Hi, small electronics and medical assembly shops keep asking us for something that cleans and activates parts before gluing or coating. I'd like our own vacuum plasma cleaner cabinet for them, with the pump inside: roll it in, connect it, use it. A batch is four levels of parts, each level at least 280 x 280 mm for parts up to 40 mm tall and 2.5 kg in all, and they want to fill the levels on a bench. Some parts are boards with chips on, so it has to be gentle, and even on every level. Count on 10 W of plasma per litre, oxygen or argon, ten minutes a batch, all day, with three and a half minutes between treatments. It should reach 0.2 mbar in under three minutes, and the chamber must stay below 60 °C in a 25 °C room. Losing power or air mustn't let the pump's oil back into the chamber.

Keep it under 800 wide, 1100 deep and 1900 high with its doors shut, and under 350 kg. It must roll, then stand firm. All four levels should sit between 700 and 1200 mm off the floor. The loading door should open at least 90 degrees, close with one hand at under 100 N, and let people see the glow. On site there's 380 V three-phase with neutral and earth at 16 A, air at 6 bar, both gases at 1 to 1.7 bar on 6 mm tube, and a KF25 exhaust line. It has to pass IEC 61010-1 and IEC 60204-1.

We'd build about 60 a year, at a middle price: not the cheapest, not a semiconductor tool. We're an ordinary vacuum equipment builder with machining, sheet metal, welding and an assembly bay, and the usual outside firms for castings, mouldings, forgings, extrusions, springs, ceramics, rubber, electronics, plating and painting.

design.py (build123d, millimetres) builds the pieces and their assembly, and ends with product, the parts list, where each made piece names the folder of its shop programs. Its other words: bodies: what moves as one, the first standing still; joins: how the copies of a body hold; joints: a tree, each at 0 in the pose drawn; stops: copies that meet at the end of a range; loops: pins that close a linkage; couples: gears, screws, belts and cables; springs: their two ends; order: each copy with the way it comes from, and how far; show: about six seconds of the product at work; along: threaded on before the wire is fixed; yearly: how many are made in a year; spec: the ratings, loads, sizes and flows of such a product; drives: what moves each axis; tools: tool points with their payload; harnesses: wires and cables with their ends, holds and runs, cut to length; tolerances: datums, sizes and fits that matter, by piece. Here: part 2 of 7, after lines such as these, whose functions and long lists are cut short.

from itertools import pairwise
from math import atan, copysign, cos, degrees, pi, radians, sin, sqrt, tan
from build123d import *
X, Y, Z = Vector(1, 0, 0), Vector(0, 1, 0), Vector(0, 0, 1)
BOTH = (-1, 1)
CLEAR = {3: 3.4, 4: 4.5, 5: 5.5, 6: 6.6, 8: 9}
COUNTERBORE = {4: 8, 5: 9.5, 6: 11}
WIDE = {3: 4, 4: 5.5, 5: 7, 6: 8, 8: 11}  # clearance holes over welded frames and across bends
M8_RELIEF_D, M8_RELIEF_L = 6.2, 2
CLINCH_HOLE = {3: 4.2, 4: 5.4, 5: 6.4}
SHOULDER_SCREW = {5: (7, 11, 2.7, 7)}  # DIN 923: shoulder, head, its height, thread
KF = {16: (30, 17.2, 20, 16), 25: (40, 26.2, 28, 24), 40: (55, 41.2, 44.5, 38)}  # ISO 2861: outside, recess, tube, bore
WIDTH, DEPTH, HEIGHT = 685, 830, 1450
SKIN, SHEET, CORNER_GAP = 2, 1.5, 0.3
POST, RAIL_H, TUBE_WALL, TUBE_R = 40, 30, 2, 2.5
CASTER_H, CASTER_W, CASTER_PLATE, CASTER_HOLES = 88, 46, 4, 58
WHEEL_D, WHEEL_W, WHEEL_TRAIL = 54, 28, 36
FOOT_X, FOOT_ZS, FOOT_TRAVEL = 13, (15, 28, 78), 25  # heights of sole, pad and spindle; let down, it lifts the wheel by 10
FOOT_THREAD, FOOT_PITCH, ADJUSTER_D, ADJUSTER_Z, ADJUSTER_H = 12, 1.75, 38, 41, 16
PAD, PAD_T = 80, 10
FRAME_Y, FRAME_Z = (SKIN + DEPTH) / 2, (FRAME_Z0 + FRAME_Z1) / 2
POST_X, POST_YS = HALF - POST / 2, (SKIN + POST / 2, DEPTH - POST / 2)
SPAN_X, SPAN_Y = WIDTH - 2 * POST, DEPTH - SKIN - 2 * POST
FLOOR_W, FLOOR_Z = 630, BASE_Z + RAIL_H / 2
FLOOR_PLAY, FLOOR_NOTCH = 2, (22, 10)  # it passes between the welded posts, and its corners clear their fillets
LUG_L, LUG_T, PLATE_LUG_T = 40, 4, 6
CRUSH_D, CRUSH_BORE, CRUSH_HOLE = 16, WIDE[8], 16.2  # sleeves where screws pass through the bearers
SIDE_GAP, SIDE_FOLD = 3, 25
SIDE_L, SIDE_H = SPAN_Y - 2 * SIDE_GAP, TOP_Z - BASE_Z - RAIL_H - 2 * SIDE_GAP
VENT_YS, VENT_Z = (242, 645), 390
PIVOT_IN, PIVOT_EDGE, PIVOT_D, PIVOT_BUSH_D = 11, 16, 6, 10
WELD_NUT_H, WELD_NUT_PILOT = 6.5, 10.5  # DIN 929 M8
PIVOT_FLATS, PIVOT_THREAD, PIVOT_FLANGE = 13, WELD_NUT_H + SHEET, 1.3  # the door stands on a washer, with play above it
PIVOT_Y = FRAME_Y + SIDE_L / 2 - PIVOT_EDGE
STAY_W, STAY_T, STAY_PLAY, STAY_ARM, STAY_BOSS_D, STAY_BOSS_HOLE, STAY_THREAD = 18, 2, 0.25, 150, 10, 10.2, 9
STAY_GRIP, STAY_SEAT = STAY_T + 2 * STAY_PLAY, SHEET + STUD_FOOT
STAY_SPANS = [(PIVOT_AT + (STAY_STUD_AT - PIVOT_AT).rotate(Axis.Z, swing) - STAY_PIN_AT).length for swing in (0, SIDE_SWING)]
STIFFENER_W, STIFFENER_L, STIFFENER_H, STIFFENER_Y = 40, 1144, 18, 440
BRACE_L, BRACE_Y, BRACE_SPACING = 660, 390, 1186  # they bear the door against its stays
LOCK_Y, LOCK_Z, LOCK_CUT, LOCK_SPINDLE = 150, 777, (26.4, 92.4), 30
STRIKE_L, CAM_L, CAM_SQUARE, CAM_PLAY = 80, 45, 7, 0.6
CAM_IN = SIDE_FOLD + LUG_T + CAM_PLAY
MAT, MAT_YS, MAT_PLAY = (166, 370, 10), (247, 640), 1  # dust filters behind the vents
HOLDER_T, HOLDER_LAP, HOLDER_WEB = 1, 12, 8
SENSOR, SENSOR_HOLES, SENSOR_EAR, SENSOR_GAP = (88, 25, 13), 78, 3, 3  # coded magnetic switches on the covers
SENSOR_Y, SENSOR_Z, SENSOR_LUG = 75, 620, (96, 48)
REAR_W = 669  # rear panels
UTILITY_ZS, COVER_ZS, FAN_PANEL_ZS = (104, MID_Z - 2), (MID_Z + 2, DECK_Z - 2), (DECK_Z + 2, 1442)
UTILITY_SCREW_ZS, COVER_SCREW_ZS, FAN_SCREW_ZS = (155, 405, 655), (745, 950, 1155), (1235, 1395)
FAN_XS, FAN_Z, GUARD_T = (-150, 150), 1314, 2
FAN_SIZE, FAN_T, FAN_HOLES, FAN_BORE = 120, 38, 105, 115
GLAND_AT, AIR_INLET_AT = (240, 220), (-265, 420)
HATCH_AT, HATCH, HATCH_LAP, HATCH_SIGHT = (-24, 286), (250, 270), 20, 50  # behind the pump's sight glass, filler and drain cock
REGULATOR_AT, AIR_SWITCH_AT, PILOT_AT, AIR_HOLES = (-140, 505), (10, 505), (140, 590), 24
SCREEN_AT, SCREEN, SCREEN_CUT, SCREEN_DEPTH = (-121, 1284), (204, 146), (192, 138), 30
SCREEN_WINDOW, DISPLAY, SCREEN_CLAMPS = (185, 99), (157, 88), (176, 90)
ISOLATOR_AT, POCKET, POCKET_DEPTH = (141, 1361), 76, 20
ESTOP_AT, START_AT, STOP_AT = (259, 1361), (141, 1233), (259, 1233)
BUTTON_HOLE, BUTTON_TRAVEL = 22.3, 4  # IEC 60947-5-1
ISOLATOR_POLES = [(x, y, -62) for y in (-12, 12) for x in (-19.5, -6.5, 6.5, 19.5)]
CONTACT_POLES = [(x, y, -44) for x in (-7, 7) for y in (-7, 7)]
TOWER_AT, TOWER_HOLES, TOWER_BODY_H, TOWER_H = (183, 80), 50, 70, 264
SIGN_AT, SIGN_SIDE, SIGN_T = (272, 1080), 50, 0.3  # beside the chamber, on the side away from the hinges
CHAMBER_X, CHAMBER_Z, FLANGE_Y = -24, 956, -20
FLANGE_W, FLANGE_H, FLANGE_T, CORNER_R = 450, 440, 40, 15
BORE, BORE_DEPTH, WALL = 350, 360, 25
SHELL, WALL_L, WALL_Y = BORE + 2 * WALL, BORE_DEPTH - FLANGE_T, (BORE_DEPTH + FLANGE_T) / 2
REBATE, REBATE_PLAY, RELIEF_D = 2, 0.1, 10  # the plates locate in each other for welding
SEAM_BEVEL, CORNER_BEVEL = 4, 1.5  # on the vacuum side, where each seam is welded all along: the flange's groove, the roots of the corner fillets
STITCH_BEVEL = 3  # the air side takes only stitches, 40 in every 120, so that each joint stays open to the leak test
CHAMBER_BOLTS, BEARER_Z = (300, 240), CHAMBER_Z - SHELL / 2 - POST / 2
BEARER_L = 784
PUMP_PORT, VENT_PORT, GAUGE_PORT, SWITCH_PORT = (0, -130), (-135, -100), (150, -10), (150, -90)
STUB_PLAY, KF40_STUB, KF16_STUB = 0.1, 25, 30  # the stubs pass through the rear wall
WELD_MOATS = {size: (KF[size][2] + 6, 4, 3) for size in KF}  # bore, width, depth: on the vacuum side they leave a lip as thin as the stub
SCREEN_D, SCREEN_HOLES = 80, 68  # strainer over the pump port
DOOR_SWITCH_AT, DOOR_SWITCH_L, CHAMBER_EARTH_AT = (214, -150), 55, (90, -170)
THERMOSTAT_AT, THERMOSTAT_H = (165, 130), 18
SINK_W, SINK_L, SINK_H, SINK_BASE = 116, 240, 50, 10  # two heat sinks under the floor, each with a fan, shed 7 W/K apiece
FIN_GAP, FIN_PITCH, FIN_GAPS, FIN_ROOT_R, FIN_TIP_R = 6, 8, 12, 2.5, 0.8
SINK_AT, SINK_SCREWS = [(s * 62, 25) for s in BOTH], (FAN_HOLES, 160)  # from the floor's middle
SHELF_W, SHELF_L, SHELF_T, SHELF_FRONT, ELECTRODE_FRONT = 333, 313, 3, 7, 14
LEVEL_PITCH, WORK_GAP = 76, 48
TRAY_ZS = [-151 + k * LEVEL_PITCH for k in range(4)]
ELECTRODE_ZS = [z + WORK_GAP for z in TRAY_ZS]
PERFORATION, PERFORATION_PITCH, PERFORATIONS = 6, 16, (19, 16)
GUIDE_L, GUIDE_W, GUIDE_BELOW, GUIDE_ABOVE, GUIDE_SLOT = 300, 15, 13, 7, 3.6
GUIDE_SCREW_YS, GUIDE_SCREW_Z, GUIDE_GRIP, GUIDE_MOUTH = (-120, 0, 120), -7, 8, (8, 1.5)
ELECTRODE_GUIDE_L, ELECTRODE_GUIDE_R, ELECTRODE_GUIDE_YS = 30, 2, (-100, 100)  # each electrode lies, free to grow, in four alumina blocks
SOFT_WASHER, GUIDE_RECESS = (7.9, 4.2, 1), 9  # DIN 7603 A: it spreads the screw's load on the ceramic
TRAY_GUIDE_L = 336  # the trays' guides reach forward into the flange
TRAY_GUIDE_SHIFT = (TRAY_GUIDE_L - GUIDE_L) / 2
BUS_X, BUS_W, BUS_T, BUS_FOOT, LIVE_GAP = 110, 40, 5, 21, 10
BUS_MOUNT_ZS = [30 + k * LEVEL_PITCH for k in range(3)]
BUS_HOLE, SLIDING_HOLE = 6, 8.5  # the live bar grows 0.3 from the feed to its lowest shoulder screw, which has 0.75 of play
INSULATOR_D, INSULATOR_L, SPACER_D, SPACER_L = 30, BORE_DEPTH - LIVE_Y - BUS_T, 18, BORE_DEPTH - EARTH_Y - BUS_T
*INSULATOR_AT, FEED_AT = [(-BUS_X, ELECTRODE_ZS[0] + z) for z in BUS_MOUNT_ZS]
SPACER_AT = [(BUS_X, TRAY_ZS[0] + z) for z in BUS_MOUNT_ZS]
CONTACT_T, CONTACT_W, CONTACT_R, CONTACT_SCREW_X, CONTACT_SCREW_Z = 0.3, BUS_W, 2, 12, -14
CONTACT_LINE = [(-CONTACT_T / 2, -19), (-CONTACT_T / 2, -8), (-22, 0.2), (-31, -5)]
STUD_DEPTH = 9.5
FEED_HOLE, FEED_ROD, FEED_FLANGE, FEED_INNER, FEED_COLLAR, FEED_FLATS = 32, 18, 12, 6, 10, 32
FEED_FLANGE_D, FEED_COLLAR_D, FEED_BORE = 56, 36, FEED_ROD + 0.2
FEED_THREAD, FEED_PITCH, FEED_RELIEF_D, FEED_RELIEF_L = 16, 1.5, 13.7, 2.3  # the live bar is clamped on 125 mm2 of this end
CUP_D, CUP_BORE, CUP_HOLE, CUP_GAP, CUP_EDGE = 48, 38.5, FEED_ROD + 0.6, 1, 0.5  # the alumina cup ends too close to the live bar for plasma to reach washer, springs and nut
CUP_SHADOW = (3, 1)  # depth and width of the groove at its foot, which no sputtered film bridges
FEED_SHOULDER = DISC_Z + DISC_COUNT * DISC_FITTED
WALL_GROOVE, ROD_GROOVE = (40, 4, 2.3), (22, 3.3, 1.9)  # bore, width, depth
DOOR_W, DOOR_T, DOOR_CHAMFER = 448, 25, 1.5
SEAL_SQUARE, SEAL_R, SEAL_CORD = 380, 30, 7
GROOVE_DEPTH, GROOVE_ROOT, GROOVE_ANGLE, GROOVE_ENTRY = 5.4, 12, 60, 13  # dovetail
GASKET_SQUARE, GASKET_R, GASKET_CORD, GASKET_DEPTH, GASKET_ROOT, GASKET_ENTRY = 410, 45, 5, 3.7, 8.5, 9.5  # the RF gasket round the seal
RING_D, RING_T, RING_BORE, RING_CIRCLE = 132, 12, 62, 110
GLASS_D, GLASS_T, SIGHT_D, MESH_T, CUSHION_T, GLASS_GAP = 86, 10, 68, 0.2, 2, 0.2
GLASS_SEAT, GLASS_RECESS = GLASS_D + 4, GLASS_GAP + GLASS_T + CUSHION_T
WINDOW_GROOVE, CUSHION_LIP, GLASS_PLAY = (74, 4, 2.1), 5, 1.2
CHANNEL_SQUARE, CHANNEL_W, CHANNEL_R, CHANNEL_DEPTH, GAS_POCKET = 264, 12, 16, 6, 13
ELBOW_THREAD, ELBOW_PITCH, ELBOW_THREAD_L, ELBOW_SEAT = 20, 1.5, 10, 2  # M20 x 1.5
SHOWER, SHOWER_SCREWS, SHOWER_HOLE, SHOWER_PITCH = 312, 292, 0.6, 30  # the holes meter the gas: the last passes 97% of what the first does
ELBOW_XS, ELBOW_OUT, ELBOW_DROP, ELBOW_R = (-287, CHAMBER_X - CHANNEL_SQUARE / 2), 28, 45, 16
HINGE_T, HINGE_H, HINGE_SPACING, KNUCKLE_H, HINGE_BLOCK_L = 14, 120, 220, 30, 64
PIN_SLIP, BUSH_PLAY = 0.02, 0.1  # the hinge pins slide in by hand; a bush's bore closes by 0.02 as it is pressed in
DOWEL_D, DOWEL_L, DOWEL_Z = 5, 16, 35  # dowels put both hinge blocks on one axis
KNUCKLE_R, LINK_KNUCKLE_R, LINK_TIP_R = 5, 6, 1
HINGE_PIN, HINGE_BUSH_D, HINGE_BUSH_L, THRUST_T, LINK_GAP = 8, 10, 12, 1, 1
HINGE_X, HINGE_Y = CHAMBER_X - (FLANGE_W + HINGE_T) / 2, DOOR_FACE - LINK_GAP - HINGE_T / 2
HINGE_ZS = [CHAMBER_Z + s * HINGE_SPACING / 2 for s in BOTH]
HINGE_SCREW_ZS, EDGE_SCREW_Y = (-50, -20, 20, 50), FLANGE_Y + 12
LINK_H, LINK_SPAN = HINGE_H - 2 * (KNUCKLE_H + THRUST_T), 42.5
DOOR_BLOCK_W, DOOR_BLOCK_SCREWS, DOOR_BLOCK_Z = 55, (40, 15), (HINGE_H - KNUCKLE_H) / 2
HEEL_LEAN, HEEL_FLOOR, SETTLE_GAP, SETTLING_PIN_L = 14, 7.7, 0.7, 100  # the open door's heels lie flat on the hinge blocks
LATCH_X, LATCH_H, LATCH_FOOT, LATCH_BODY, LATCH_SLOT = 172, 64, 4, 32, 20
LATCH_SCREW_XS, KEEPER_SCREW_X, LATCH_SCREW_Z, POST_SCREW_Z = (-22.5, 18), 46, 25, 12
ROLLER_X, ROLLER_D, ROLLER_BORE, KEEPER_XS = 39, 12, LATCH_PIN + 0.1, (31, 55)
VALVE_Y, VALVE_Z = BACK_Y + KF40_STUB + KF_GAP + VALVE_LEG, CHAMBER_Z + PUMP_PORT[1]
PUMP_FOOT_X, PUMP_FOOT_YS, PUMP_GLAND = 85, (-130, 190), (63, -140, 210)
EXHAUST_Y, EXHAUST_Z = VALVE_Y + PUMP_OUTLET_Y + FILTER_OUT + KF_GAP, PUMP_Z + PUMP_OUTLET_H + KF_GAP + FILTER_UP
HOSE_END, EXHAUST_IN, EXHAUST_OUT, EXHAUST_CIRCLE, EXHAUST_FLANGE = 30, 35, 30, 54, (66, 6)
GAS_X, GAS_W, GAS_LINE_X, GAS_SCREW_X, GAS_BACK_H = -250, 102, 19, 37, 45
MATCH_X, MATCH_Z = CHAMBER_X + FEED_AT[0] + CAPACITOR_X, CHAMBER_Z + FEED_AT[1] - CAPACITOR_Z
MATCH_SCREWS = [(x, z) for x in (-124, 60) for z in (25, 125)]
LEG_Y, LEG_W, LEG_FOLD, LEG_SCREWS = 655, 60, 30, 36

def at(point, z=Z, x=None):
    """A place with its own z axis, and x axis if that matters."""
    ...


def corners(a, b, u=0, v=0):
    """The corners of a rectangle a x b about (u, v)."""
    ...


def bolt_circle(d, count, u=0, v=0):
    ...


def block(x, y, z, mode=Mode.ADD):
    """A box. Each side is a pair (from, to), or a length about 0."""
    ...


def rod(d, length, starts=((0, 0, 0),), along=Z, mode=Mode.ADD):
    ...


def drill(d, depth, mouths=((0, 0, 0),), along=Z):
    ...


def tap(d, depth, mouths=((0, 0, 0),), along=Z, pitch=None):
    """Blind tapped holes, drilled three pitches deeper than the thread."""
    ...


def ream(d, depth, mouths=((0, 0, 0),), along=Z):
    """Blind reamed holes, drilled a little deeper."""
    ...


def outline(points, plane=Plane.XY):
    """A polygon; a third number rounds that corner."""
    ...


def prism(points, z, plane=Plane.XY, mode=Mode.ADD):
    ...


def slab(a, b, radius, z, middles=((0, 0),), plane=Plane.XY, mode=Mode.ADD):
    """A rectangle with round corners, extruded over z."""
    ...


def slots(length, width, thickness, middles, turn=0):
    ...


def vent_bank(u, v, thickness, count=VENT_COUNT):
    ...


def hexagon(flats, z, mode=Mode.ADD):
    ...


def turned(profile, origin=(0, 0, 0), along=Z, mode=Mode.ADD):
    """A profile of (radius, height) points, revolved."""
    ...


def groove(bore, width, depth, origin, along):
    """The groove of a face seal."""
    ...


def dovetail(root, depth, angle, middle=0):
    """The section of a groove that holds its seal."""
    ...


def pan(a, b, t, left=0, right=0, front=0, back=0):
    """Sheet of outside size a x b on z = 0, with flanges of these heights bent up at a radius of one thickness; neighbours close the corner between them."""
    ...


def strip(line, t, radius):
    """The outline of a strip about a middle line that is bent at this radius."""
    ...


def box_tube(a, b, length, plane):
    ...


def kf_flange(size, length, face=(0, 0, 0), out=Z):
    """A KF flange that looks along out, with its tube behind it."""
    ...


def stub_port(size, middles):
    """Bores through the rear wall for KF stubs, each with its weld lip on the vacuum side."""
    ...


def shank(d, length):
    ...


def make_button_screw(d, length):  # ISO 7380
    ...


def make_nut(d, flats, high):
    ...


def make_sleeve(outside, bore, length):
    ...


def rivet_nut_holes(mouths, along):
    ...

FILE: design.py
def make_chamber_bearer():
    screws = [(0, FLANGE_Y + WALL_Y + s * CHAMBER_BOLTS[1] / 2 - FRAME_Y, -POST / 2) for s in BOTH]
    with BuildPart() as bearer:
        box_tube(POST, POST, BEARER_L, Plane.XZ)
        drill(WIDE[8], POST, screws)
        drill(CRUSH_HOLE, TUBE_WALL, screws)
        rivet_nut_holes([(0, LEG_Y + s * LEG_SCREWS / 2 - FRAME_Y, POST / 2) for s in BOTH], -Z)
    return bearer.part


def make_pump_sleeve():
    return make_sleeve(CRUSH_D, CRUSH_BORE, RAIL_H)


def make_chamber_sleeve():  # stands under the bearer's upper wall, so that no bead lies on the chamber's seat
    return make_sleeve(CRUSH_D, CRUSH_BORE, POST - TUBE_WALL)


def make_plate_lug():
    with BuildPart() as lug:
        block(LUG_L, RAIL_H - 2 * TUBE_R, (0, PLATE_LUG_T))
        drill(6, PLATE_LUG_T)
    return lug.part


def make_lock_strike():
    with BuildPart() as strike:
        prism([(0, -15), (STRIKE_L, -15, 5), (STRIKE_L, 15, 5), (0, 15)], (0, LUG_T))
    return strike.part


SENSOR_SCREWS = [(s * SENSOR_HOLES / 2, 0) for s in BOTH]


def make_switch_lug():  # origin under the switch
    (long, wide), root = SENSOR_LUG, SKIN + POST - SENSOR_Y
    with BuildPart() as lug:
        prism([(-long / 2, root), (long / 2, root), (long / 2, root + wide, 5), (-long / 2, root + wide, 5)], (0, LUG_T))
        drill(4, LUG_T, SENSOR_SCREWS)
    return lug.part


def make_cover_sensor():  # the switch and its magnet have the same case
    long, wide, high = SENSOR
    with BuildPart() as case:
        slab(long, wide, 3, (0, SENSOR_EAR))
        block(SENSOR_HOLES - 14, wide, (0, high))
        chamfer(case.edges().group_by(Axis.Z)[-1], 1)
        drill(CLEAR[4], SENSOR_EAR, SENSOR_SCREWS)
    return case.part


def make_floor():
    with BuildPart() as floor:
        block(FLOOR_W, SPAN_Y - 2 * FLOOR_PLAY, (0, SKIN))
        slab(*(2 * side for side in FLOOR_NOTCH), 3, (0, SKIN), corners(FLOOR_W, SPAN_Y), mode=Mode.SUBTRACT)
        slab(22, 22, 5, (0, SKIN), [(s * FLOOR_W / 2, 0) for s in BOTH], mode=Mode.SUBTRACT)  # round the stays' pins
        drill(WIDE[8], SKIN, [(CHAMBER_X + s * PUMP_FOOT_X, VALVE_Y + y - FRAME_Y) for s in BOTH for y in PUMP_FOOT_YS])
    return floor.part


def make_roof():
    tower = (TOWER_AT[0], TOWER_AT[1] - FRAME_Y)
    with BuildPart() as roof:
        block(WIDTH, DEPTH - SKIN, (0, SKIN))
        drill(30, SKIN, [tower])  # wider than the hole in the tower's foot, which keeps the leads off its edge
        drill(CLEAR[4], SKIN, corners(TOWER_HOLES, TOWER_HOLES, *tower))
    return roof.part


def make_front_skin():
    gap = 2
    with BuildPart() as skin:
        with BuildSketch():
            with Locations((0, CASTER_H)):
                Rectangle(WIDTH, HEIGHT - CASTER_H, align=(Align.CENTER, Align.MIN))
                Rectangle(WIDTH - 2 * PAD, PAD_T, align=(Align.CENTER, Align.MIN), mode=Mode.SUBTRACT)
            with Locations((CHAMBER_X, CHAMBER_Z)):
                RectangleRounded(FLANGE_W + 2 * gap, FLANGE_H + 2 * gap, CORNER_R + gap, mode=Mode.SUBTRACT)
            with Locations(*[(HINGE_X, z) for z in HINGE_ZS]):
                Rectangle(HINGE_T + 2 * gap, HINGE_H + 2 * gap, mode=Mode.SUBTRACT)
            with Locations((LATCH_X, CHAMBER_Z)):
                Rectangle(KEEPER_XS[1] + gap, LATCH_H + 2 * gap, align=(Align.MIN, Align.CENTER), mode=Mode.SUBTRACT)
            with Locations(SCREEN_AT):
                Rectangle(*SCREEN_CUT, mode=Mode.SUBTRACT)
            with Locations(ISOLATOR_AT):
                Rectangle(POCKET, POCKET, mode=Mode.SUBTRACT)
            with Locations(ESTOP_AT, START_AT, STOP_AT):
                Circle(BUTTON_HOLE / 2, mode=Mode.SUBTRACT)
            with Locations((ELBOW_XS[0], CHAMBER_Z)):
                Circle(20.5 / 2, mode=Mode.SUBTRACT)
        extrude(amount=SKIN)
    return skin.part


def make_isolator_pocket():
    with BuildPart() as pocket:
        pan(POCKET + 2 * SHEET, POCKET + 2 * SHEET, SHEET, *[POCKET_DEPTH] * 4)
        drill(BUTTON_HOLE, SHEET)
    return pocket.part


def make_left_door():
    with BuildPart() as door:
        pan(SIDE_L, SIDE_H, SHEET, *[SIDE_FOLD] * 4)
        for y in VENT_YS:
            vent_bank(y - FRAME_Y, VENT_Z - FRAME_Z, SHEET)
        slab(*LOCK_CUT, 1, (0, SHEET), [(LOCK_Y - FRAME_Y, LOCK_Z - FRAME_Z)], mode=Mode.SUBTRACT)
        drill(WELD_NUT_PILOT, SIDE_H, [(PIVOT_Y - FRAME_Y, -SIDE_H / 2, PIVOT_IN)], Y)
    return door.part


def make_right_door():
    left = make_left_door()
    with BuildPart() as door:
        mirror(left, about=Plane.YZ)
    return door.part


def make_channel(length):
    with BuildPart() as channel:
        pan(STIFFENER_W, length, SHEET, STIFFENER_H, STIFFENER_H)
    return channel.part


def make_door_stiffener():
    return make_channel(STIFFENER_L)


def make_door_brace():
    return make_channel(BRACE_L)


def make_filter_holder():  # a pocket that is open at the top; its laps lie on the door
    (wide, high, deep), t = MAT, HOLDER_T
    wall, rows = wide / 2 + MAT_PLAY + t / 2, 3
    half = [(wall, t / 2), (wall, deep + t / 2), (wall + t / 2 + HOLDER_LAP, deep + t / 2)]
    pitch = (high - HOLDER_WEB) / rows
    with BuildPart() as holder:
        prism(strip([(-u, v) for u, v in reversed(half)] + half, t, 1.5 * t), high - 4 * t, Plane.XZ)
        pan(wide - 2 * HOLDER_WEB, high + 2 * t, t, front=deep)
        slab(wide - 2 * HOLDER_WEB, pitch - HOLDER_WEB, 5, (0, t), [(0, (k - 1) * pitch) for k in range(rows)], mode=Mode.SUBTRACT)
    return holder.part


def make_filter_mat():
    with BuildPart() as mat:
        block(*MAT[:2], (0, MAT[2]))
        chamfer(mat.edges().group_by(Axis.Z)[0], HOLDER_T)
    return mat.part


def make_door_pivot():  # M8, screwed through the door's weld nut
    pin, root = PIVOT_D / 2 - 0.05, M8_RELIEF_D / 2
    with BuildPart() as pivot:
        hexagon(PIVOT_FLATS, (0, 5))
        turned([(0, 0), (root, 0), (root, -M8_RELIEF_L), (4, -M8_RELIEF_L), (4, 1 - PIVOT_THREAD), (pin, -PIVOT_THREAD), (pin, -21), (2, -22), (0, -22)])
    return pivot.part


def make_pivot_bush():
    bore, seat = PIVOT_D / 2, PIVOT_BUSH_D / 2 + 0.04
    with BuildPart() as bush:
        turned([(bore, -6), (seat - 0.5, -6), (seat, -5), (seat, 0), (8, 0), (8, PIVOT_FLANGE), (bore, PIVOT_FLANGE)])
    return bush.part


def make_door_stay():  # origin on the door's stud
    pin = SHOULDER_SCREW[5][0]
    first, last = STAY_SPANS[0] - pin, STAY_SPANS[1] + pin / 2
    with BuildPart() as stay:
        with BuildSketch(), Locations((last / 2, 0)):
            SlotCenterToCenter(last, STAY_W)
        extrude(amount=STAY_T)
        drill(6 + STAY_PLAY, STAY_T)
        slots(last - first, pin + 2 * STAY_PLAY, STAY_T, [((first + last) / 2, 0)])
    return stay.part


def make_stay_boss():  # goes through both walls of the side rail; origin under the stay
    with BuildPart() as boss:
        rod(STAY_BOSS_D, RAIL_H + SIDE_GAP + STAY_SEAT, along=-Z)
        tap(5, STAY_THREAD, along=-Z)
    return boss.part


def make_lock_housing():
    with BuildPart() as housing:
        slab(34, 106, 3, (0, 2))
        slab(LOCK_CUT[0] - 0.2, LOCK_CUT[1] - 0.2, 2, (-20, 0))
        prism([(-13.7, -SHEET), (13.7, -SHEET), (13, -8), (-13, -8)], 40, Plane.XZ)  # spring barbs
        rod(20, CAM_IN - 0.2, [(0, LOCK_SPINDLE, 0)], -Z)
        drill(10.1, CAM_IN + 2, [(0, LOCK_SPINDLE, 2)], -Z)
        block(7, (-48.7, -47.3), (0, 2), Mode.SUBTRACT)  # key way
    return housing.part


def make_lock_handle():
    with BuildPart() as handle:
        slab(30, 86, 3, (2.1, 5), [(0, -LOCK_SPINDLE)])
        chamfer(handle.edges().group_by(Axis.Z)[-1], 1)
        rod(10, CAM_IN + 2.1, [(0, 0, 2.1)], -Z)
        block(CAM_SQUARE, CAM_SQUARE, (-CAM_IN - LUG_T + 0.2, -CAM_IN))
        drill(5, 10, [(0, 0, -CAM_IN - LUG_T)])
    return handle.part


def make_lock_cam():
    with BuildPart() as cam:
        prism([(-10, -10, 8), (CAM_L, -10, 5), (CAM_L, 10, 5), (-10, 10, 8)], (0, LUG_T))
        block(CAM_SQUARE + 0.2, CAM_SQUARE + 0.2, (0, LUG_T), Mode.SUBTRACT)
    return cam.part


def rear_sheet(zs, screw_zs, t):
    slab(REAR_W, zs[1] - zs[0], 3, (0, t), [(0, sum(zs) / 2)])
    drill(WIDE[5], t, [(s * POST_X, z) for s in BOTH for z in screw_zs])


AIR_SCREWS = [(x + s * AIR_HOLES / 2, z) for x, z in (REGULATOR_AT, AIR_SWITCH_AT, PILOT_AT) for s in BOTH]
HATCH_SCREWS = corners(*(side - HATCH_LAP for side in HATCH), *HATCH_AT)


def make_utility_panel():
    with BuildPart() as panel:
        rear_sheet(UTILITY_ZS, UTILITY_SCREW_ZS, SKIN)
        vent_bank(-225, 265, SKIN, (2, 8))
        vent_bank(170, 370, SKIN, (2, 5))
        slab(*(side - 2 * HATCH_LAP for side in HATCH), 10, (0, SKIN), [HATCH_AT], mode=Mode.SUBTRACT)
        drill(CLINCH_HOLE[5], SKIN, HATCH_SCREWS)
        drill(KF[25][0] + 1, SKIN, [(CHAMBER_X, EXHAUST_Z)])
        drill(CLEAR[4], SKIN, bolt_circle(EXHAUST_CIRCLE, 4, CHAMBER_X, EXHAUST_Z) + AIR_SCREWS)
        drill(25.5, SKIN, [GLAND_AT])
        drill(12.5, SKIN, [AIR_INLET_AT])
    return panel.part


def make_oil_hatch():  # the oil level is read through its middle hole
    with BuildPart() as hatch:
        slab(*HATCH, 5, (0, SKIN), [HATCH_AT])
        drill(HATCH_SIGHT, SKIN, [HATCH_AT])
        drill(CLEAR[5], SKIN, HATCH_SCREWS)
        for s in BOTH:
            vent_bank(HATCH_AT[0] + s * 70, HATCH_AT[1], SKIN, (1, 7))
    return hatch.part


def make_rear_cover():
    with BuildPart() as cover:
        rear_sheet(COVER_ZS, COVER_SCREW_ZS, SKIN)
        slab(GAS_W - 20, 2 * GAS_BACK_H, 5, (0, SKIN), [(GAS_X, COVER_ZS[0])], mode=Mode.SUBTRACT)
    return cover.part


def make_fan_panel():
    with BuildPart() as panel:
        rear_sheet(FAN_PANEL_ZS, FAN_SCREW_ZS, SKIN)
        for x in FAN_XS:
            drill(FAN_BORE, SKIN, [(x, FAN_Z)])
            drill(CLEAR[4], SKIN, corners(FAN_HOLES, FAN_HOLES, x, FAN_Z))
    return panel.part


def make_fan_frame(size, t, holes, bore):
    hub = size / 5
    with BuildPart() as frame:
        slab(size, size, size / 20, (0, t))
        drill(bore, t)
        block(size - 2, 5, (0, 3))
        block(5, size - 2, (0, 3))
        turned([(0, 0), (hub - 1, 0), (hub - 1, 5), (hub - 5, 5), (hub - 5, t - 10), (2.05, t - 10), (2.05, 4), (0, 4)])
        drill(CLEAR[4], t, corners(holes, holes))
    return frame.part


def make_fan_rotor(size, t):
    hub, tip = size / 5, 0.45 * size
    with BuildPart() as rotor:
        turned([(0, 4.1), (2, 4.1), (2, t - 9.9), (hub - 4, t - 9.9), (hub - 4, 7), (hub, 7), (hub, t - 3, 3), (0, t - 3)])
        with Locations((0, 0, t / 2 + 1.5)), PolarLocations((hub - 3 + tip) / 2, 7):
            Box(tip - hub + 3, t - 8, 1.6, rotation=(40, 0, 0))
    return rotor.part


def make_fan_guard(size, holes):
    with BuildPart() as guard:
        with BuildSketch():
            for radius in range(size // 2 - 2, 9, -8):
                Circle(radius)
                Circle(radius - 2, mode=Mode.SUBTRACT)
            for turn in (45, -45):
                Rectangle(holes * sqrt(2), 3, rotation=turn)
            with GridLocations(holes, holes, 2, 2):
                Circle(4.2)
                Circle(CLEAR[4] / 2, mode=Mode.SUBTRACT)
        extrude(amount=GUARD_T)
    return guard.part


# ---------------------------------------------------------------- levelling caster, origin on the floor under the swivel
def make_caster_plate():
    with BuildPart() as plate:
        slab(73, 73, 7, (CASTER_H - CASTER_PLATE, CASTER_H))
        drill(CLEAR[6], CASTER_H, corners(CASTER_HOLES, CASTER_HOLES))
        turned([(0, 72), (6, 72), (6, 75), (4, 75), (4, 80), (31, 80), (31, 84), (0, 84)])
    return plate.part


def make_caster_body():
    axle = (-WHEEL_TRAIL, WHEEL_D / 2)
    fasteners = make_button_screw(8, CASTER_W + 6), make_nut(8, 13, 4)  # the wheel's axle
    with BuildPart() as body:
        prism([(-47, 16, 10), (-26, 16, 8), (-18, 27), (4, 27), (4, 76), (-26, 76, 12), (-47, 56, 10)], CASTER_W, Plane.XZ)
        fillet(body.faces().filter_by(Axis.Y).edges(), 3)
        turned([(0, 67), (33, 67, 3), (33, 79.9, 2), (0, 79.9)])
        turned([(0, 17), (26, 17, 3), (26, ADJUSTER_Z - 0.1, 3), (0, ADJUSTER_Z - 0.1)], (FOOT_X, 0, 0))
        prism([(0, 30), (FOOT_X + 24, 30), (FOOT_X + 24, 67, 6), (0, 67)], 12, Plane.XZ)  # bridge over the thumb wheel
        drill(WHEEL_D + 5, WHEEL_W + 0.4, [(axle[0], -WHEEL_W / 2 - 0.2, axle[1])], Y)
        block((-9, FOOT_X + ADJUSTER_D / 2 + 1), 50, (ADJUSTER_Z - 0.1, ADJUSTER_Z + ADJUSTER_H + 0.1), Mode.SUBTRACT)
        drill(40, FOOT_ZS[1], [(FOOT_X, 0, 0)])
        drill(FOOT_THREAD + 0.1, FOOT_ZS[2] + 0.5, [(FOOT_X, 0, 0)])
        turned([(0, 71.9), (6.1, 71.9), (6.1, 75.1), (4.05, 75.1), (4.05, 80), (0, 80)], mode=Mode.SUBTRACT)
        add([at((axle[0], s * CASTER_W / 2, axle[1]), s * Y) * fastener for s, fastener in zip(BOTH, fasteners)])
    return body.part


def make_caster_wheel():
    with BuildPart() as wheel:
        turned([(4.05, -WHEEL_W / 2), (WHEEL_D / 2, -WHEEL_W / 2, 4), (WHEEL_D / 2, WHEEL_W / 2, 4), (4.05, WHEEL_W / 2)])
    return wheel.part


def make_caster_adjuster():
    with BuildPart() as adjuster:
        rod(ADJUSTER_D, ADJUSTER_H)
        drill(6, ADJUSTER_H, bolt_circle(ADJUSTER_D + 3, 12))
        drill(FOOT_THREAD, ADJUSTER_H)
    return adjuster.part


def make_caster_foot():
    (sole, pad, top), spindle = FOOT_ZS, FOOT_THREAD / 2
    with BuildPart() as foot:
        turned([(0, sole), (19, sole, 2), (19, pad, 4), (spindle, pad), (spindle, top), (0, top)])
    return foot.part


# ================================================================ controls, with the panel's face at z = 0
def make_screen_housing():
    with BuildPart() as housing:
        slab(*SCREEN, 3, (0, 5))
        chamfer(housing.edges().group_by(Axis.Z)[-1], 1.5)
        slab(SCREEN_CUT[0] - 1, SCREEN_CUT[1] - 1, 2, (-SCREEN_DEPTH, 0))
        block(*SCREEN_WINDOW, (2, 5), Mode.SUBTRACT)
        drill(4, 10, [(x, y, -SCREEN_DEPTH) for x, y in corners(*SCREEN_CLAMPS)])
        block((-50, -19), (-45, -32), (-SCREEN_DEPTH - 5, -SCREEN_DEPTH))  # serial and supply sockets
        block((20, 37), (-45, -36), (-SCREEN_DEPTH - 5, -SCREEN_DEPTH))
    return housing.part


def make_screen_frame():
    with BuildPart() as frame:
        block(*SCREEN_WINDOW, (2, 4))
        block(*DISPLAY, (2, 4), Mode.SUBTRACT)
    return frame.part


def make_screen_display():
    with BuildPart() as display:
        block(*DISPLAY, (2, 3.8))
    return display.part


def make_screen_clamp():
    with BuildPart() as clamp:
        prism([(-6, 0), (-6, -3), (16, -3), (16, SCREEN_DEPTH - SKIN), (11, SCREEN_DEPTH - SKIN), (11, 0)], 14, Plane.XZ)
        drill(CLEAR[4], 3, along=-Z)
    return clamp.part


def operator_barrel(bore):
    """The M22 x 1 barrel that passes through the panel."""
    rod(22, 16, along=-Z)
    drill(bore, 60, [(0, 0, -16)])
    drill(14.2, 7.05, [(0, 0, -16)])


def operator_stem(d):
    """The start of a stem's profile, with the collar that keeps it in the barrel."""
    return [(0, -11), (7, -11), (7, -9), (d / 2, -9)]


def make_isolator_plate():
    with BuildPart() as plate:
        slab(72, 72, 4, (0, 6))
        turned([(29.5, 6), (34, 6), (33, 19, 1), (29.5, 19)])
        operator_barrel(8.1)
        drill(7, 8, [(-35, -10, 12.5)], X)  # padlock hole
    return plate.part


def make_isolator_knob():
    with BuildPart() as knob:
        turned([*operator_stem(8), (4, 6.1), (29, 6.1), (29, 20, 3), (0, 22)])
        prism([(-7, -27, 3), (7, -27, 3), (7, 10, 20), (2.5, 27, 2), (-2.5, 27, 2), (-7, 10, 20)], (18, 35))
        fillet(knob.edges().group_by(Axis.Z)[-1], 1.5)
        drill(5, 6, [(0, 0, 35)], -Z)
    return knob.part


def make_isolator_switch():
    with BuildPart() as switch:
        slab(54, 62, 4, (-62, 0))
        drill(22, 16, along=-Z)
        drill(6, 10, ISOLATOR_POLES)
    return switch.part


def make_button_bezel():
    with BuildPart() as bezel:
        turned([(0, 0), (14.5, 0), (14.5, 4), (13.5, 11, 1), (0, 11)])
        operator_barrel(10.1)
        drill(22.2, 9, [(0, 0, 2)])
    return bezel.part


def make_button_cap():
    with BuildPart() as cap:
        turned([*operator_stem(10), (5, 2 + BUTTON_TRAVEL), (11, 2 + BUTTON_TRAVEL), (11, 12, 1), (0, 12)])
    return cap.part


def make_stop_guard():
    with BuildPart() as guard:
        turned([(0, 0), (26, 0, 2), (28, 32), (21.5, 32), (20.5, 3), (14, 3), (14, 16), (0, 16)])
        prism([(-23, 33), (-15, 12, 8), (15, 12, 8), (23, 33)], 60, Plane.YZ, Mode.SUBTRACT)  # leaves an ear above and one below
        operator_barrel(10.1)
    return guard.part


def make_stop_mushroom():
    with BuildPart() as head:
        turned([*operator_stem(10), (5, 16 + BUTTON_TRAVEL), (13, 16 + BUTTON_TRAVEL), (18, 26), (18, 37, 4), (0, 39)])
    return head.part


def make_contact_block():  # with its fixing collar
    with BuildPart() as contact:
        slab(30, 36, 3, (-44, 0))
        drill(22, 15, along=-Z)
        drill(4, 8, CONTACT_POLES)
    return contact.part


def make_tower_foot():
    with BuildPart() as foot:
        slab(74, 74, 6, (0, 4))
        drill(20, 4)
        drill(4, 4, corners(TOWER_HOLES, TOWER_HOLES))
    return foot.part


def make_tower_gasket():
    with BuildPart() as gasket:
        slab(66, 66, 6, (4, 9))
        drill(20, 9)
        drill(CLEAR[4], 9, corners(TOWER_HOLES, TOWER_HOLES))
    return gasket.part


def make_tower_body():
    with BuildPart() as body:
        slab(74, 74, 6, (9, 14))
        chamfer(body.edges().group_by(Axis.Z)[-1], 1.5)
        slab(44, 44, 3, (14, TOWER_BODY_H))
        drill(20, 30, [(0, 0, 9)])
        drill(5, 14, [(0, -22, 25)], Y)  # buzzer opening
    return body.part


def make_tower_lens():
    with BuildPart() as lens:
        slab(42, 42, 4, (TOWER_BODY_H, TOWER_H))
        fillet(lens.edges().group_by(Axis.Z)[-1], 3)
        slab(36, 36, 2, (TOWER_BODY_H, TOWER_H - 4), mode=Mode.SUBTRACT)
    return lens.part


def make_tower_lamp():
    with BuildPart() as lamp:
        slab(32, 32, 2, (TOWER_BODY_H, TOWER_BODY_H + 18))
        slab(24, 24, 2, (TOWER_BODY_H, TOWER_H - 36))
    return lamp.part


def make_hot_sign():
    half, low = SIGN_SIDE / 2, -SIGN_SIDE / sqrt(12)
    with BuildPart() as sign:
        prism([(-half, low, 3), (half, low, 3), (0, -2 * low, 3)], (0, SIGN_T))
    return sign.part


# ================================================================ chamber; plates lie flat, with the vacuum side up
def make_chamber_flange():
    edge, seat = FLANGE_T - (EDGE_SCREW_Y - FLANGE_Y), SHELL + 2 * REBATE_PLAY
    with BuildPart() as flange:
        slab(FLANGE_W, FLANGE_H, CORNER_R, (0, FLANGE_T))
        slab(BORE, BORE, 11, (0, FLANGE_T), mode=Mode.SUBTRACT)
        block(seat, seat, (0, REBATE), Mode.SUBTRACT)  # takes the walls
        chamfer(flange.faces().filter_by(Axis.Z).sort_by(Axis.Z)[1].inner_wires()[0].edges(), SEAM_BEVEL)  # its weld is dressed flush
        drill(RELIEF_D, REBATE, corners(SHELL - RELIEF_D / 2, SHELL - RELIEF_D / 2))
        tap(6, 15, [(-FLANGE_W / 2, z - CHAMBER_Z + v, edge) for z in HINGE_ZS for v in HINGE_SCREW_ZS], X)
        drill(DOWEL_D, DOWEL_L / 2, [(-FLANGE_W / 2, z - CHAMBER_Z + s * DOWEL_Z, edge) for z in HINGE_ZS for s in BOTH], X)
        tap(6, 15, [(FLANGE_W / 2, s * POST_SCREW_Z, edge) for s in BOTH], -X)
        drill(8, FLANGE_T, [DOOR_SWITCH_AT])  # M8 x 1
        drill(CLEAR[8], FLANGE_T - 16, [DOOR_SWITCH_AT])
    return flange.part


def make_chamber_plate():  # floor and ceiling; on top the M8 holes take lifting eyes
    with BuildPart() as plate:
        block(SHELL, WALL_L + 2 * REBATE, (0, WALL - REBATE))
        block(BORE, WALL_L + 2 * REBATE, (0, WALL))
        chamfer(plate.edges().group_by(Axis.Z)[-1].filter_by(Axis.Y), CORNER_BEVEL)
        chamfer(plate.edges().group_by(Axis.Z)[0].filter_by(Axis.X), STITCH_BEVEL)
        tap(8, 15, corners(*CHAMBER_BOLTS))
        tap(5, 12, [p for middle in SINK_AT for p in corners(*SINK_SCREWS, *middle)])
    return plate.part


def make_chamber_side():
    with BuildPart() as side:
        block(WALL_L + 2 * REBATE, BORE + 2 * REBATE, (0, WALL))
        chamfer(side.edges().group_by(Axis.Z)[0], STITCH_BEVEL)
        for ys, zs in ((GUIDE_SCREW_YS, TRAY_ZS), (ELECTRODE_GUIDE_YS, ELECTRODE_ZS)):
            tap(4, 10, [(y, z + GUIDE_SCREW_Z, WALL) for y in ys for z in zs], -Z)
    return side.part


def make_chamber_back():
    with BuildPart() as back:
        block(SHELL, SHELL, (0, WALL - REBATE))
        slab(BORE - 2 * REBATE_PLAY, BORE - 2 * REBATE_PLAY, 6, (0, WALL))
        chamfer(back.edges().group_by(Axis.Z)[-1], CORNER_BEVEL)
        stub_port(40, [PUMP_PORT])
        stub_port(16, [VENT_PORT, GAUGE_PORT, SWITCH_PORT])
        drill(FEED_HOLE, WALL, [FEED_AT])
        groove(*WALL_GROOVE, (*FEED_AT, 0), Z)
        tap(5, 10, [(x, z, WALL) for x, z in INSULATOR_AT + SPACER_AT], -Z)
        tap(4, 10, [(PUMP_PORT[0] + s * SCREEN_HOLES / 2, PUMP_PORT[1], WALL) for s in BOTH], -Z)
        tap(6, 12, [(MATCH_X + x - CHAMBER_X, MATCH_Z + z - CHAMBER_Z) for x, z in MATCH_SCREWS] + [CHAMBER_EARTH_AT])
        tap(4, 8, [THERMOSTAT_AT])
    return back.part


def make_kf_stub(size, length):
    with BuildPart() as stub:
        kf_flange(size, length)
    return stub.part


def make_kf40_stub():
    return make_kf_stub(40, KF40_STUB + WALL)


def make_kf16_stub():
    return make_kf_stub(16, KF16_STUB + WALL)


def make_port_strainer():
    with BuildPart() as strainer:
        rod(SCREEN_D, SKIN)
        drill(6, SKIN, [(0, 0)] + bolt_circle(16, 6) + bolt_circle(32, 12))
        drill(WELD_MOATS[40][1], SKIN, bolt_circle(sum(WELD_MOATS[40][:2]), 6))  # they vent the moat under it
        drill(CLEAR[4], SKIN, bolt_circle(SCREEN_HOLES, 2))
    return strainer.part


def make_door_switch():  # inductive, M8 x 1
    with BuildPart() as switch:
        turned([(0, 0), (4, 0), (4, 5 - DOOR_SWITCH_L), (2.5, -DOOR_SWITCH_L), (0, -DOOR_SWITCH_L)])
    return switch.part


def make_thermostat():  # bimetal disc on an M4 stud
    with BuildPart() as thermostat:
        shank(4, 6)
        hexagon(17, (0, 4))
        turned([(0, 4), (8, 4), (8, 14, 1), (0, 14)])
        block(13, 6, (14, THERMOSTAT_H))
    return thermostat.part


GAP_OUTLINE = [(FIN_GAP / 2, SINK_H, FIN_TIP_R), (FIN_GAP / 2, SINK_BASE, FIN_ROOT_R), (-FIN_GAP / 2, SINK_BASE, FIN_ROOT_R), (-FIN_GAP / 2, SINK_H, FIN_TIP_R)]
SINK_SECTION = [(-SINK_W / 2, SINK_H, FIN_TIP_R), (-SINK_W / 2, 0, FIN_TIP_R), (SINK_W / 2, 0, FIN_TIP_R), (SINK_W / 2, SINK_H, FIN_TIP_R)]
SINK_SECTION += [(x + ((FIN_GAPS - 1) / 2 - k) * FIN_PITCH, z, r) for k in range(FIN_GAPS) for x, z, r in GAP_OUTLINE]


def make_heat_sink():  # its two outer ribs take the screws
    with BuildPart() as sink:
        prism(SINK_SECTION, SINK_L, Plane.XZ)
        drill(CLEAR[5], SINK_H, corners(*SINK_SCREWS))
        tap(4, 12, [(*p, SINK_H) for p in corners(FAN_HOLES, FAN_HOLES)], -Z)
    return sink.part


def shelf_plate(front, grip):
    """A perforated plate with a finger slot; its front edge lies so far behind the flange's face."""
    short = front - SHELF_FRONT
    slab(SHELF_W, SHELF_L - short, 4, (0, SHELF_T), [(0, short / 2)])
    slots(grip, 16, SHELF_T, [(0, short + 16 - SHELF_L / 2)])
    with GridLocations(PERFORATION_PITCH, PERFORATION_PITCH, *PERFORATIONS):
        Hole(PERFORATION / 2)


def make_tray():  # it serves either way up
    with BuildPart() as tray:
        shelf_plate(SHELF_FRONT, 90)
    return tray.part

def make_electrode():  # its folded tab is screwed to the live bar, and its notch passes the earthed one
    rear, t = SHELF_L / 2, SHELF_T
    tab = [(rear, t / 2), (rear + LIVE_GAP - t / 2, t / 2), (rear + LIVE_GAP - t / 2, -BUS_FOOT)]
    with BuildPart() as electrode:
        shelf_plate(ELECTRODE_FRONT, 30)
        slab(BUS_W + 24, 28, 5, (0, t), [(BUS_X, rear)], mode=Mode.SUBTRACT)
        prism(strip(tab, t, 1.5 * t), BUS_W, Plane.YZ.offset(-BUS_X))
        drill(CLEAR[4], t, [(s * CONTACT_SCREW_X - BUS_X, rear + LIVE_GAP, CONTACT_SCREW_Z) for s in BOTH], -Y)
    return electrode.part


GUIDE_HOLES = [(y, GUIDE_SCREW_Z) for y in GUIDE_SCREW_YS]


def guide_bar(length):
    """A bar whose slot flares at both ends."""
    end, (lead, flare) = length / 2, GUIDE_MOUTH
    flank = [(-end, -flare), (lead - end, 0), (end - lead, 0), (end, -flare)]
    block(length, (-GUIDE_BELOW, GUIDE_ABOVE), (0, GUIDE_W))
    prism(flank + [(-u, GUIDE_SLOT - v) for u, v in flank], (GUIDE_W / 2, GUIDE_W), mode=Mode.SUBTRACT)


def make_tray_guide():  # drilled for either hand
    holes = [(y + s * TRAY_GUIDE_SHIFT, z) for y, z in GUIDE_HOLES for s in BOTH]
    with BuildPart() as guide:
        guide_bar(TRAY_GUIDE_L)
        drill(CLEAR[4], GUIDE_W, holes)
        drill(COUNTERBORE[4], GUIDE_W, [(*p, GUIDE_GRIP) for p in holes])
    return guide.part


def make_electrode_guide():
    with BuildPart() as guide:
        guide_bar(ELECTRODE_GUIDE_L)
        fillet(guide.edges().filter_by(Axis.Z).group_by(SortBy.LENGTH)[-1], ELECTRODE_GUIDE_R)
        drill(CLEAR[4], GUIDE_W, [(0, GUIDE_SCREW_Z)])
        drill(GUIDE_RECESS, GUIDE_W, [(0, GUIDE_SCREW_Z, GUIDE_GRIP)])
    return guide.part


def bus_strip(mount_holes):
    """A flat bar, tapped for its four plates; origin level with the lowest."""
    block(BUS_W, (-BUS_FOOT, 3 * LEVEL_PITCH + 10), (0, BUS_T))
    for d, z in zip(mount_holes, BUS_MOUNT_ZS):
        drill(d, BUS_T, [(0, z)])
    drill(4, BUS_T, [(s * CONTACT_SCREW_X, k * LEVEL_PITCH + CONTACT_SCREW_Z) for s in BOTH for k in range(4)])


def make_live_bus_bar():  # clamped to the feedthrough; as it warms, it slides on its two insulators
    with BuildPart() as bar:
        bus_strip((SLIDING_HOLE, SLIDING_HOLE, BUS_HOLE))
    return bar.part


def make_earth_bus_bar():
    with BuildPart() as bar:
        bus_strip([BUS_HOLE] * len(BUS_MOUNT_ZS))
    return bar.part


def make_standoff(d, length):
    with BuildPart() as standoff:
        rod(d, length)
        chamfer(standoff.edges().filter_by(GeomType.CIRCLE), 0.5)
        tap(5, STUD_DEPTH)
        tap(5, STUD_DEPTH, [(0, 0, length)], -Z)
    return standoff.part


def make_bus_spacer():
    return make_standoff(SPACER_D, SPACER_L)


def make_contact_leaf():  # presses up under the plate's rear edge
    with BuildPart() as leaf:
        prism(strip(CONTACT_LINE, CONTACT_T, CONTACT_R), CONTACT_W, Plane.YZ)
        drill(CLEAR[4], CONTACT_T, [(s * CONTACT_SCREW_X, 0, CONTACT_SCREW_Z) for s in BOTH], -Y)
    return leaf.part


def make_feedthrough_insulator():  # origin on the outside of the rear wall
    bore, spigot, rim = FEED_BORE / 2, FEED_HOLE / 2 - 0.15, FEED_FLANGE_D / 2
    with BuildPart() as insulator:
        turned([(bore, 0.5 - WALL), (spigot - 1, 0.5 - WALL), (spigot, 1.5 - WALL), (spigot, 0), (rim, 0), (rim, FEED_FLANGE), (bore, FEED_FLANGE)])
        groove(*ROD_GROOVE, (0, 0, FEED_FLANGE), -Z)
    return insulator.part


def make_feedthrough_inner_insulator():  # a cup on the inside of the rear wall
    hole, bore, rim, top = CUP_HOLE / 2, CUP_BORE / 2, CUP_D / 2, INSULATOR_L - CUP_GAP
    foot, step = rim - CUP_SHADOW[0], CUP_SHADOW[1]
    with BuildPart() as cup:
        turned([(hole, 0), (foot, 0), (foot, step, CUP_EDGE), (rim, step, CUP_EDGE), (rim, top, CUP_EDGE), (bore, top, CUP_EDGE), (bore, FEED_INNER, CUP_EDGE), (hole, FEED_INNER)])
    return cup.part


def make_feedthrough_rod():  # its nut is locked against the shoulder while a spanner holds the collar's flats
    inner, outer, run_out = -WALL - INSULATOR_L, FEED_FLANGE + FEED_COLLAR, -FEED_SHOULDER - FEED_RELIEF_L
    stud, root, r, collar = FEED_THREAD / 2, FEED_RELIEF_D / 2, FEED_ROD / 2, FEED_COLLAR_D / 2
    with BuildPart() as conductor:
        turned([(0, -FEED_SHOULDER), (r, -FEED_SHOULDER), (r, FEED_FLANGE), (collar, FEED_FLANGE), (collar, outer), (0, outer)])
        turned([(0, inner), (stud - 1, inner), (stud, inner + 1), (stud, run_out), (root, run_out), (root, -FEED_SHOULDER), (0, -FEED_SHOULDER)])
        for s in BOTH:
            block(FEED_COLLAR_D, (s * FEED_FLATS / 2, s * FEED_COLLAR_D), (FEED_FLANGE, outer), Mode.SUBTRACT)
        tap(5, STUD_DEPTH, [(0, 0, inner)])
        tap(5, STUD_DEPTH, [(0, 0, outer)], -Z)
    return conductor.part


def make_disc_spring(outside, bore, t, fitted):  # as fitted, standing on its rim
    with BuildPart() as disc:
        turned([(bore / 2, fitted - t), (outside / 2, 0), (outside / 2, t), (bore / 2, fitted)])
    return disc.part


# ================================================================ door; its inner face is z = 0
DOOR_BLOCK_AT = [(HINGE_X + LINK_SPAN - CHAMBER_X, z - CHAMBER_Z + s * DOOR_BLOCK_Z) for z in HINGE_ZS for s in BOTH]
DOOR_BLOCK_HOLES = [p for middle in DOOR_BLOCK_AT for p in corners(*DOOR_BLOCK_SCREWS, *middle)]
LATCH_HOLES = [(LATCH_X + x - CHAMBER_X, s * LATCH_SCREW_Z) for x in LATCH_SCREW_XS for s in BOTH]
SHOWER_HOLES = corners(SHOWER_SCREWS, SHOWER_SCREWS / 2) + corners(SHOWER_SCREWS / 2, SHOWER_SCREWS)
DOOR_GROOVES = [(SEAL_SQUARE, SEAL_R, GROOVE_ROOT, GROOVE_DEPTH, GROOVE_ENTRY), (GASKET_SQUARE, GASKET_R, GASKET_ROOT, GASKET_DEPTH, GASKET_ENTRY)]


def square_path(side, radius):
    with BuildSketch(mode=Mode.PRIVATE) as square:
        RectangleRounded(side, side, radius)
    return square.sketch.faces()[0].outer_wire()


def make_chamber_door():
    inlet = [(-CHANNEL_SQUARE / 2, 0, DOOR_T)]
    with BuildPart() as door:
        slab(DOOR_W, FLANGE_H, CORNER_R, (0, DOOR_T))
        chamfer(door.edges().group_by(Axis.Z)[-1], DOOR_CHAMFER)
        # dovetail grooves for the seal and the RF gasket, each with the cutter's entry
        for side, radius, root, depth, entry in DOOR_GROOVES:
            section = outline(dovetail(root, depth, GROOVE_ANGLE), Plane((0, -side / 2, 0), Y, X))
            sweep(section, square_path(side, radius), mode=Mode.SUBTRACT)
            drill(entry, depth, [(0, -side / 2)])
        # gas channel and inlet
        with BuildSketch():
            RectangleRounded(CHANNEL_SQUARE + CHANNEL_W, CHANNEL_SQUARE + CHANNEL_W, CHANNEL_R + CHANNEL_W / 2)
            RectangleRounded(CHANNEL_SQUARE - CHANNEL_W, CHANNEL_SQUARE - CHANNEL_W, CHANNEL_R - CHANNEL_W / 2, mode=Mode.SUBTRACT)
        extrude(amount=CHANNEL_DEPTH, mode=Mode.SUBTRACT)
        drill(ELBOW_THREAD, ELBOW_THREAD_L, inlet, -Z)
        drill(ELBOW_THREAD - ELBOW_PITCH, GAS_POCKET, inlet, -Z)
        drill(5, DOOR_T, inlet, -Z)
        tap(4, 10, SHOWER_HOLES)
        # window seat
        drill(SIGHT_D, DOOR_T)
        drill(GLASS_SEAT, GLASS_RECESS, [(0, 0, DOOR_T)], -Z)
        groove(*WINDOW_GROOVE, (0, 0, DOOR_T - GLASS_RECESS), -Z)
        tap(5, 12, [(*p, DOOR_T) for p in bolt_circle(RING_CIRCLE, 6) + DOOR_BLOCK_HOLES], -Z)
        tap(6, 12, [(*p, DOOR_T) for p in LATCH_HOLES], -Z)
    return door.part


def make_door_cord(side, radius, cord):
    with BuildPart() as ring:
        with BuildSketch(Plane((0, -side / 2, 0), Y, X)):
            Circle(cord / 2)
        sweep(path=square_path(side, radius))
    return ring.part


def make_shower_plate():
    row = [(k - 3.5) * SHOWER_PITCH for k in range(8)]
    with BuildPart() as plate:
        slab(SHOWER, SHOWER, 20, (0, SKIN))
        drill(SIGHT_D + 12, SKIN)
        drill(CLEAR[4], SKIN, SHOWER_HOLES)
        drill(SHOWER_HOLE, SKIN, [p for u in row for s in BOTH for p in ((u, s * CHANNEL_SQUARE / 2), (s * CHANNEL_SQUARE / 2, u))])
    return plate.part


def make_window_ring():
    screws = bolt_circle(RING_CIRCLE, 6)
    with BuildPart() as ring:
        turned([(RING_BORE / 2, 0), (RING_D / 2, 0), (RING_D / 2, RING_T - 1), (RING_D / 2 - 1, RING_T), (RING_BORE / 2 + 9, RING_T), (RING_BORE / 2, RING_T - 9)])
        drill(CLEAR[5], RING_T, screws)
        drill(COUNTERBORE[5], 5.5, [(*p, RING_T) for p in screws], -Z)
    return ring.part


def make_window():
    with BuildPart() as window:
        rod(GLASS_D, GLASS_T)
    return window.part


def make_window_mesh():  # the ring and its screws clamp it on bare metal of the door
    with BuildPart() as mesh:
        rod(RING_D - 4, MESH_T)
        drill(CLEAR[5], MESH_T, bolt_circle(RING_CIRCLE, 6))
    return mesh.part


def make_window_cushion():  # its lip keeps the rim of the glass off the door
    bore, lip, rim = SIGHT_D / 2, (GLASS_D + GLASS_PLAY) / 2, GLASS_SEAT / 2 - 0.1
    with BuildPart() as cushion:
        turned([(bore, 0), (lip, 0), (lip, -CUSHION_LIP), (rim, -CUSHION_LIP), (rim, CUSHION_T), (bore, CUSHION_T)])
    return cushion.part


def make_elbow_nipple():  # M20 x 1.5; it turns on the elbow, which stands still with its tube while it is screwed in
    with BuildPart() as nipple:
        turned([(7.5, -9), (10, -9), (10, 0), (15.5, 0), (15.5, 5, 1), (13, 5), (13, ELBOW_SEAT), (7.5, ELBOW_SEAT)])
        hexagon(30, (-9, 5), Mode.INTERSECT)
    return nipple.part


def make_conduit_elbow():  # the conduit leaves toward -y
    mouth = (0, -ELBOW_DROP, ELBOW_OUT)
    with BuildPart() as elbow:
        with BuildLine() as way:
            FilletPolyline((0, 0, 0), (0, 0, ELBOW_OUT), mouth, radius=ELBOW_R)
        with BuildSketch():
            Circle(13)
        sweep(path=way.line)
        turned([(0, 0), (15, 0), (15, 3), (14, 4), (14, 24), (12, 28), (0, 28)], mouth, Y)
        slab(8, 7, 2, (ELBOW_OUT, ELBOW_OUT + 16), [(-4, 13 - ELBOW_DROP)])  # release tab
        with BuildSketch():
            Circle(7.5)
        sweep(path=way.line, mode=Mode.SUBTRACT)
        drill(30, ELBOW_SEAT)
        drill(21.2, 20, [mouth], Y)
    return elbow.part


def make_tube_fitting(thread, thread_l, flats, length, tube):
    """A straight tube fitting that screws into a port at z = 0"""
    with BuildPart() as fitting:
        rod(thread, thread_l, along=-Z)
        hexagon(flats, (0, 0.25 * length))
        rod(0.85 * flats, length)
        hexagon(flats, (0.5 * length, 0.95 * length))
        drill(tube - 2, length + thread_l, [(0, 0, -thread_l)])
        drill(tube, 2 * tube, [(0, 0, length)], -Z)
    return fitting.part


def make_door_gas_fitting():  # a key through its bore tightens it; the tube is then pushed in by hand
    with BuildPart() as fitting:
        turned([(1, -5), (2.5, -5), (2.5, 0), (4, 0), (4, 10), (3, 10), (3, 11), (4, 11), (4, 12), (2, 12), (2, 3), (1, 3)])
        hexagon(2.5, (0, 3), Mode.SUBTRACT)
    return fitting.part


# ---------------------------------------------------------------- hinges, origin on a pin at half height
def make_hinge_block():
    r, screws = HINGE_T / 2, [(-HINGE_T / 2, EDGE_SCREW_Y - HINGE_Y, z) for z in HINGE_SCREW_ZS]
    with BuildPart() as hinge:
        prism([(-r, -r, KNUCKLE_R), (r, -r, KNUCKLE_R), (r, HINGE_BLOCK_L), (-r, HINGE_BLOCK_L)], HINGE_H)
        block(HINGE_T, (-r, HEEL_FLOOR), HINGE_H - 2 * KNUCKLE_H, Mode.SUBTRACT)
        drill(HINGE_PIN + PIN_SLIP, HINGE_H, [(0, 0, -HINGE_H / 2)])
        drill(3, r, [(r, 0, s * DOOR_BLOCK_Z) for s in BOTH], -X)  # for the set screws on the pin
        ream(DOWEL_D, DOWEL_L / 2 + 0.5, [(r, EDGE_SCREW_Y - HINGE_Y, s * DOWEL_Z) for s in BOTH], -X)
        drill(CLEAR[6], HINGE_T, screws, X)
        drill(COUNTERBORE[6], 6.5, screws, X)
    return hinge.part
